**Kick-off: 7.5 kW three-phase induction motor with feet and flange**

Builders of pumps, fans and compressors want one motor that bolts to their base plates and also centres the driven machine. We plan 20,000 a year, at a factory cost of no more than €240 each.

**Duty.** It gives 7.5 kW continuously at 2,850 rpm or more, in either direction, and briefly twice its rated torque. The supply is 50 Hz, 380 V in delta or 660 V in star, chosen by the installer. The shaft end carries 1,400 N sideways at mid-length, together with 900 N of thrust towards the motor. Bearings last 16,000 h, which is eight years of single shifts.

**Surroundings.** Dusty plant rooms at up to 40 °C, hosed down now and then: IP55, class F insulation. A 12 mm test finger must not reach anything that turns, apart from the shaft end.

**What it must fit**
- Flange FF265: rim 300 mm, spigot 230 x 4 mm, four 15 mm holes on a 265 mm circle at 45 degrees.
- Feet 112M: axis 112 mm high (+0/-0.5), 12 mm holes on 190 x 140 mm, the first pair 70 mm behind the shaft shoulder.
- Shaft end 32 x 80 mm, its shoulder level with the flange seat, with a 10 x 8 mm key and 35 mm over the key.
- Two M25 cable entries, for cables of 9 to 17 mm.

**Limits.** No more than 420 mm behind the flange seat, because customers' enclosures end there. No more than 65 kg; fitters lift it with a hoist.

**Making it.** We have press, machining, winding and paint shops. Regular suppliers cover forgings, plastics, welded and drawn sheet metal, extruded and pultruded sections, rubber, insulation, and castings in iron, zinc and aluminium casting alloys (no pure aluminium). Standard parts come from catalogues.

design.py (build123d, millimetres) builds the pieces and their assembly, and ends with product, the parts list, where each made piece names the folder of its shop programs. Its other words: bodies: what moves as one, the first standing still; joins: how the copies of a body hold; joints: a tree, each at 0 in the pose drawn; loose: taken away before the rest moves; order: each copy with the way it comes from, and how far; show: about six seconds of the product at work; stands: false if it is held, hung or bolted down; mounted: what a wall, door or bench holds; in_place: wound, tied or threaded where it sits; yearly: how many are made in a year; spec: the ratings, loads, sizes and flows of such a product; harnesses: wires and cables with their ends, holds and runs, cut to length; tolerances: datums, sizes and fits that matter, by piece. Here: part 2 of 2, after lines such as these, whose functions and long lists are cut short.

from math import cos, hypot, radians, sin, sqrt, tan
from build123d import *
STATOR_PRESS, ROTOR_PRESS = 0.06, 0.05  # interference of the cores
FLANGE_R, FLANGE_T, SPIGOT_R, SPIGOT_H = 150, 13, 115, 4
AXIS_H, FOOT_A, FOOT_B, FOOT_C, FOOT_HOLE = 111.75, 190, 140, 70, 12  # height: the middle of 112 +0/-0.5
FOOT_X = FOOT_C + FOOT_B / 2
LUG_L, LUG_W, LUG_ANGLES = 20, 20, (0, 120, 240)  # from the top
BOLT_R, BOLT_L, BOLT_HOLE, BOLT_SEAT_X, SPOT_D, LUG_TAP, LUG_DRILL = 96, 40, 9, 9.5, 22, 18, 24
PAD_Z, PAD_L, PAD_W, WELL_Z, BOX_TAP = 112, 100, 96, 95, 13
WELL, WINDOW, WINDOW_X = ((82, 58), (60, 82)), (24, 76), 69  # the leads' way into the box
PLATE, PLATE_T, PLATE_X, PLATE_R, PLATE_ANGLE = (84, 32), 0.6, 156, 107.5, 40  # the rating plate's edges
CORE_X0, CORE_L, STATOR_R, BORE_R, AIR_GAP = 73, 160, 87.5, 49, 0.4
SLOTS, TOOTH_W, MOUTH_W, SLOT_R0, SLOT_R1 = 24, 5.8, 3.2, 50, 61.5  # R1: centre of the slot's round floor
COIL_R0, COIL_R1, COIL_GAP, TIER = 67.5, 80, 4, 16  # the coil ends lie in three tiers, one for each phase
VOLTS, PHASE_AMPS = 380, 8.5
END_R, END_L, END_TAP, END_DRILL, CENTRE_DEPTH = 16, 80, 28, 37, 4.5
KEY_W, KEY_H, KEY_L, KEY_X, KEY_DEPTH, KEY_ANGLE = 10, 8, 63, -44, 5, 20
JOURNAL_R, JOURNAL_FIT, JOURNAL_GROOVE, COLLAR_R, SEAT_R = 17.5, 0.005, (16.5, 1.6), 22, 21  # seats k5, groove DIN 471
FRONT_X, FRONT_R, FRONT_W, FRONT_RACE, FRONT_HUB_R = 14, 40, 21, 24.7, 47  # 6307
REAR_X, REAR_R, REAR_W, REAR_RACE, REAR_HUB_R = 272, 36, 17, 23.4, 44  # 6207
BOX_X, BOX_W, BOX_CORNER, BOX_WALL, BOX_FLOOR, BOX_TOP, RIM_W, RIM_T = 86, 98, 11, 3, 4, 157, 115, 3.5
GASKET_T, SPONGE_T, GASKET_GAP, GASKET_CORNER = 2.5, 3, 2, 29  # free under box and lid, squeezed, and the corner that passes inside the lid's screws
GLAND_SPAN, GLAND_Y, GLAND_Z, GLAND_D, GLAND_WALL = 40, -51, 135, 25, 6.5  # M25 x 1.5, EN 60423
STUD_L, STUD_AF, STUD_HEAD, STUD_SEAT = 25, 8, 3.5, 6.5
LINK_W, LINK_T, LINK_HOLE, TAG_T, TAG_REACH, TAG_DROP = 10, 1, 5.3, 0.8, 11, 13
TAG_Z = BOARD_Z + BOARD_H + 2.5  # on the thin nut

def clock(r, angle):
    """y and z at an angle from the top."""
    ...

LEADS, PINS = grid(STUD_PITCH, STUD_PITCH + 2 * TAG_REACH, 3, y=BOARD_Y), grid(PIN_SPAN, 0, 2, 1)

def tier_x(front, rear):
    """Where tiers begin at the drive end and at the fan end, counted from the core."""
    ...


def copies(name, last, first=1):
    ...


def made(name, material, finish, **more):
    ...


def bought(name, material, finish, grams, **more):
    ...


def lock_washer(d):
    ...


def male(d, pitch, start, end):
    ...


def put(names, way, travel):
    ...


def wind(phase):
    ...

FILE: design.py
def lead(name, stud, y, length, bight):
    """From a coil end up through the frame's window, the gasket and the box's floor into its ring terminal.
    Its bight in the well lets it be drawn above the box's rim, crimped, and fed back as the ring goes over its stud."""
    tier, hole = tier_x("UVW".index(name[0]), 0)[0], [BOX_X + LEADS[stud - 1][0], LEADS[stud - 1][1]]
    # U lies under the window; V and W lead back to it over the coil ends
    r, out = (COIL_R1, TOP) if name[0] == "U" else (COIL_R1 + 1.5, BACK)
    way = [[WINDOW_X + 6, y, FLANGE_R + WELL_Z], [*bight, FLANGE_R + WELL_Z + 5]]
    return {"name": f"Lead {name}", "after": "Ring terminal-1",
            "ends": {"coil": {"on": f"Winding {name[0]}-1", "by": "weld", "at": [tier + TIER - 4, y, FLANGE_R + sqrt(r**2 - y**2)], "out": out, "after": "Slot wedge-1"},
                     "stud": {"on": f"Terminal stud-{stud}", "drawn": f"Ring terminal-{stud}", "by": "ring M5",
                              "at": [*hole, FLANGE_R + TAG_Z - TAG_DROP], "out": BELOW}},
            "holds": {"gasket": {"by": "Box gasket-1", "at": [*hole, FLANGE_R + PAD_Z + GASKET_T / 2], "along": TOP}},
            "runs": [{"via": ["coil", length, *way, "gasket", 11.3, "stud"], "cover": "white sleeve"}],  # glass sleeving against the cast edges
            "wires": [[name, "coil.1", "stud.1", f"1.5 mm2 silicone {LEAD_COLOURS[name[0]]} 1000 V", PHASE_AMPS]]}


FRONT, BACK, TOP, BELOW, NEAR, FAR = [-1, 0, 0], [1, 0, 0], [0, 0, 1], [0, 0, -1], [0, -1, 0], [0, 1, 0]
BLUE, LEAD_COLOURS = "#0a62b8 paint", {"U": "brown", "V": "black", "W": "grey"}
GLAND = "cable gland M25 x 1.5, cable 9 to 17 mm, nylon, IP68, with blanking plug"
FRONT_BEARING = "ball bearing 6307-2RS C3, 35 x 80 x 21, sealed and greased for life"
REAR_BEARING = "ball bearing 6207-2RS C3, 35 x 72 x 17, sealed and greased for life"
INNER_RINGS = ["Bearing inner ring-1", "Rear bearing inner ring-1"]
STATOR_BACK = [CORE_X0 + CORE_L / 2, 0, STATOR_R + STATOR_PRESS / 2]
WRAPS = {"U": copies("Long phase wrap", 4, 3), "V": copies("Short phase wrap", 4), "W": copies("Long phase wrap", 2)}
PHASE_IN_SLOT = [f"Winding {'UWV'[k // (SLOTS // 6) % 3]}-1" for k in range(SLOTS)]

product = {
    "name": "Three-phase induction motor 112M, foot and flange mount, 7.5 kW",
    "yearly": 20000,
    "pieces": {
        **made("Frame", "cast iron", BLUE),
        **made("Flange shield", "cast iron", BLUE),  # seat and spigot are masked and stay bare
        **made("Rear shield", "cast iron", BLUE),
        **made("Stator core", "electrical steel M400-50A", "dark grey steel"),
        **made("Slot liner", "aramid paper", "white", flexible=True),
        **made("Slot wedge", "pultruded GRP", "#c8c890 plastic"),
        **made("Winding U", "copper winding", "copper"),
        **made("Winding V", "copper winding", "copper"),
        **made("Winding W", "copper winding", "copper"),
        **made("Phase separator", "aramid paper", "white", flexible=True),
        **made("Short phase wrap", "aramid paper", "white", flexible=True),
        **made("Long phase wrap", "aramid paper", "white", flexible=True),
        **made("Shaft", "steel C45", "bright steel"),
        **made("Rotor core", "electrical steel M400-50A", "bright steel"),
        # The foundry casts no 99.7% aluminium, and its only pressure-cast alloy conducts far worse; bars and rings are sized for A356
        **made("Cage", "aluminium A356", "aluminium"),
        **made("Shaft cap", "LDPE", "#f5d820 plastic", flexible=True),
        **made("Fan", "PP", "black plastic"),
        **made("Fan cowl", "steel DC01", BLUE),
        **made("Terminal box", "aluminium A380", BLUE),
        **made("Lid", "aluminium A380", BLUE),
        **made("Box gasket", "rubber NBR", "black rubber"),
        **made("Lid gasket", "foam", "black rubber"),  # closed-cell EPDM sponge, too soft to bow the lid
        **made("Terminal board", "BMC", "light grey plastic"),
        **made("Link", "brass C260", "brass"),
        **made("Rating plate", "aluminium 1050-H14", "#0a78d8 paint"),
        "Key": bought("parallel key DIN6885 A 10 x 8 x 63, steel C45", "steel C45", "bright steel", 38),
        "Fan circlip": bought("shaft circlip DIN 471 28 x 1.5, groove 26.6 x 1.6", "spring steel", "blackened steel", 2.7, flexible=True),
        "Shaft circlip": bought("shaft circlip DIN 471 35 x 1.5, groove 33 x 1.6", "spring steel", "blackened steel", 4, flexible=True),
        "Bearing circlip": bought("bore circlip DIN 472 80 x 2.5, groove 83.5 x 2.65", "spring steel", "blackened steel", 24, flexible=True),
        "Bearing inner ring": bought(FRONT_BEARING, "bearing steel 100Cr6", "bright steel", 150),
        "Bearing outer ring": bought(FRONT_BEARING, "bearing steel 100Cr6", "bright steel", 310),
        "Rear bearing inner ring": bought(REAR_BEARING, "bearing steel 100Cr6", "bright steel", 100),
        "Rear bearing outer ring": bought(REAR_BEARING, "bearing steel 100Cr6", "bright steel", 190),
        "Wave washer": bought("wave spring washer for bearing 6207, 71.6 x 61 x 0.8, free height 5, 140 N", "spring steel", "bright steel", 7),
        "Shaft seal": bought("rotary shaft seal 35 x 52 x 7, type AS, nbr", "rubber", "black rubber", 18),
        "Lock washer": lock_washer(8),
        **{f"{name} lock washer": lock_washer(d) for name, d in (("Cowl", 5), ("Box", 5), ("Board", 4), ("Terminal", 5), ("Earth", 5), ("Lid", 4))},
        "Shield bolt": {"bought": f"ISO4017 M8x{BOLT_L}"},
        "Cowl screw": {"bought": "ISO7045 M5x10"},
        "Box screw": {"bought": "ISO7045 M5x16"},
        "Board screw": {"bought": "ISO7045 M4x12"},
        "Lid screw": {"bought": "ISO7045 M4x10"},
        "Earth screw": {"bought": "ISO7045 M5x10"},
        "Earth washer": {"bought": "ISO7089 M5"},
        "Terminal stud": {"bought": f"ISO4017 M5x{STUD_L}", "material": "brass", "finish": "brass"},
        "Stud nut": {"bought": "ISO4035 M5", "material": "brass", "finish": "brass"},
        **{f"{name} nut": {"bought": "ISO4032 M5", "material": "brass", "finish": "brass"} for name in ("Lug", "Terminal")},
        **{f"{name} washer": {"bought": "ISO7089 M5", "material": "brass", "finish": "brass"} for name in ("Lug", "Terminal")},
        "Ring terminal": bought("crimp ring terminal M5, 1.5-2.5 mm2, angled 90 degrees, nylon sleeve", "copper", "tin", 1),
        "Gland body": bought(GLAND, "PA6", "#303034 plastic", 10, threads=male(GLAND_D, 1.5, 0, -8)),
        "Gland seal": bought(GLAND, "rubber", "black rubber", 4),
        "Gland plug": bought(GLAND, "PA6", "#707074 plastic", 3),
        "Gland nut": bought(GLAND, "PA6", "#303034 plastic", 6),
        "Lifting eye": bought("eye bolt DIN580 M8, 140 kg, steel C15E, zinc-plated", "forged steel C15E", "zinc steel", 47, threads=male(8, 1.25, -13, 0)),
        "Grooved pin": bought("grooved pin 2 x 5, round head, steel, ISO 8746", "mild steel", "zinc steel", 0.2),
    },
    "bodies": {"frame": ["Frame-1"],
               "rotor": ["Shaft-1", "Rotor core-1", "Cage-1", "Key-1", "Fan-1", "Fan circlip-1", "Shaft circlip-1", *INNER_RINGS],
               "cap": ["Shaft cap-1"]},
    "joins": [["Stator core-1", "Frame-1", "press"], ["Rotor core-1", "Shaft-1", "press"], ["Cage-1", "Rotor core-1", "overmould"],
              ["Key-1", "Shaft-1", "press"], ["Shaft seal-1", "Flange shield-1", "press"], ["Shaft seal-2", "Rear shield-1", "press"],
              *[[ring, "Shaft-1", "press"] for ring in INNER_RINGS], ["Fan-1", "Shaft-1", "press"],
              *[[name, "Frame-1", "press"] for name in copies("Grooved pin", 2)],
              *[[name, other, "glue"] for name, phase in zip(copies("Slot liner", SLOTS), PHASE_IN_SLOT) for other in ("Stator core-1", phase)],
              *[[name, "Stator core-1", "glue"] for name in copies("Slot wedge", SLOTS)],
              *[[name, f"Winding {phase}-1", "glue"] for name, phase in zip(WRAPS["V"] + WRAPS["W"] + WRAPS["U"], 2 * "UUWW")],
              *[[name, "Winding V-1", "glue"] for name in copies("Phase separator", 4)]],
    "joints": [{"name": "shaft", "type": "hinge", "on": "frame", "moves": "rotor", "at": [FRONT_X, 0, FLANGE_R], "axis": BACK},
               {"name": "uncap", "type": "slide", "on": "rotor", "moves": "cap", "at": [-END_L, 0, FLANGE_R], "axis": FRONT, "range": [0, END_L], "loose": True}],
    # The installer brings the supply and earth cores; switch, fuses and overload relay are in the starter.
    "harnesses": [lead(*row) for row in (("U1", 1, 4, 75, (84, -8)), ("V1", 2, -18, 90, (92, -28)), ("W1", 3, -24, 125, (108, -34)),
                                         ("W2", 4, 32, 95, (80, 20)), ("U2", 5, 24, 80, (100, 22)), ("V2", 6, 16, 110, (114, 10)))],  # the links join them in delta
    "order": [
        {"put": ["Frame-1"]},
        {"group": "stator", "steps": [  # the coils are wound on formers and drawn in, and the separators laced in with them
            {"put": ["Stator core-1"]}, put(copies("Slot liner", SLOTS), BACK, 170),
            *wind("U"), {"put": copies("Phase separator", 2), "in_place": "tied"},
            *wind("V"), {"put": copies("Phase separator", 4, 3), "in_place": "tied"},
            *wind("W"), put(copies("Slot wedge", SLOTS), BACK, 210)]},
        put("@stator", BACK, 240),
        {"group": "flange", "steps": [{"put": ["Flange shield-1"]}, put(["Bearing inner ring-1", "Bearing outer ring-1"], BACK, 30), put("Bearing circlip-1", BACK, 15)]},
        {"group": "rotor", "steps": [
            {"put": ["Rotor core-1"]}, {"put": ["Cage-1"], "in_place": "poured"},
            put("Shaft-1", FRONT, 290),  # the air-gap face is now ground between the shaft's centres, and the rotor balanced on its journals
            put("@flange", FRONT, 125), put("Shaft circlip-1", FRONT, 100), put(["Rear bearing inner ring-1", "Rear bearing outer ring-1"], BACK, 70)]},
        put("@rotor", FRONT, 320), put(copies("Lock washer", 3), FRONT, 20), put(copies("Shield bolt", 3), FRONT, 55),
        put("Wave washer-1", BACK, 55), put("Rear shield-1", BACK, 75), put(copies("Lock washer", 6, 4), BACK, 10), put(copies("Shield bolt", 6, 4), BACK, 45),
        put("Shaft seal-1", FRONT, 95), put("Shaft seal-2", BACK, 50),
        put("Fan-1", BACK, 35), put("Fan circlip-1", BACK, 20), put("Fan cowl-1", BACK, 85),
        *[put(f"Cowl {part}-{k}", [0, *clock(1, a)], 12) for k, a in enumerate(LUG_ANGLES, 1) for part in ("lock washer", "screw")],
        {"group": "box", "steps": [{"put": ["Terminal box-1"]}, put([name for part in ("body", "seal", "plug", "nut") for name in copies(f"Gland {part}", 2)], NEAR, 20)]},
        put("Lifting eye-1", TOP, 20), put("Box gasket-1", TOP, 10), put("@box", TOP, 50), put(copies("Box lock washer", 4), TOP, 45), put(copies("Box screw", 4), TOP, 60),
        {"group": "board", "steps": [{"put": ["Terminal board-1"]}, put(copies("Terminal stud", 6), BELOW, 30), put(copies("Stud nut", 6), TOP, 20)]},
        put("@board", TOP, 45), put(copies("Board lock washer", 2), TOP, 45), put(copies("Board screw", 2), TOP, 50),
        *[put(copies(name, 6), TOP, 30) for name in ("Ring terminal", "Lug washer", "Lug nut")], put(copies("Link", 3), TOP, 30),
        *[put(copies(f"Terminal {part}", 6), TOP, 30) for part in ("washer", "lock washer", "nut")],
        *[put(f"Earth {part}-{k}", way, 50) for k, way in ((1, TOP), (2, FAR)) for part in ("washer", "lock washer", "screw")],
        put("Lid gasket-1", TOP, 10), put("Lid-1", TOP, 15), put(copies("Lid lock washer", 4), TOP, 15), put(copies("Lid screw", 4), TOP, 15),
        put("Rating plate-1", [0, *clock(1, PLATE_ANGLE)], 5), put(copies("Grooved pin", 2), [0, *clock(1, PLATE_ANGLE)], 8),
        put("Key-1", [0, *clock(1, KEY_ANGLE)], 10), put("Shaft cap-1", FRONT, 65)],
    "show": [{"move": {"uncap": END_L}, "seconds": 1.5}, {"move": {"shaft": 1800}, "seconds": 4.5, "steady": True}],
    "stands": False, "mounted": ["Frame-1"],
    "tolerances": {"Stator core": {"datums": [STATOR_BACK], "features": [{"at": STATOR_BACK, "size": [0, 0.03]}]},  # its grip alone takes the torque at switch-on
                   "Shaft": {"features": [{"at": [x, 0, JOURNAL_R + JOURNAL_FIT], "size": [-0.008, 0.003]}  # bearing seats 35 k5
                                          for x in (FRONT_X + FRONT_W / 2, REAR_X + REAR_W / 2)]}},
    "spec": {"volts": VOLTS, "watts": 7500, "ip": 55, "size": [461, 300, 321], "grams": 58000,  # watts at the shaft; it draws 8,700
             "mates": [["Frame-1", "IEC 112M feet", [FOOT_X, 0, FLANGE_R - AXIS_H], TOP], ["Shaft-1", "keyed shaft 32"], ["Flange shield-1", "PCD 265"]],
             "loads": [{"joint": "shaft", "newton_metres": 25}, {"on": "Shaft-1", "newtons": 1400, "way": BELOW, "at": [-END_L / 2, 0, FLANGE_R]},
                       {"on": "Shaft-1", "newtons": 900, "way": BACK, "at": [-END_L, 0, FLANGE_R]}]},
}
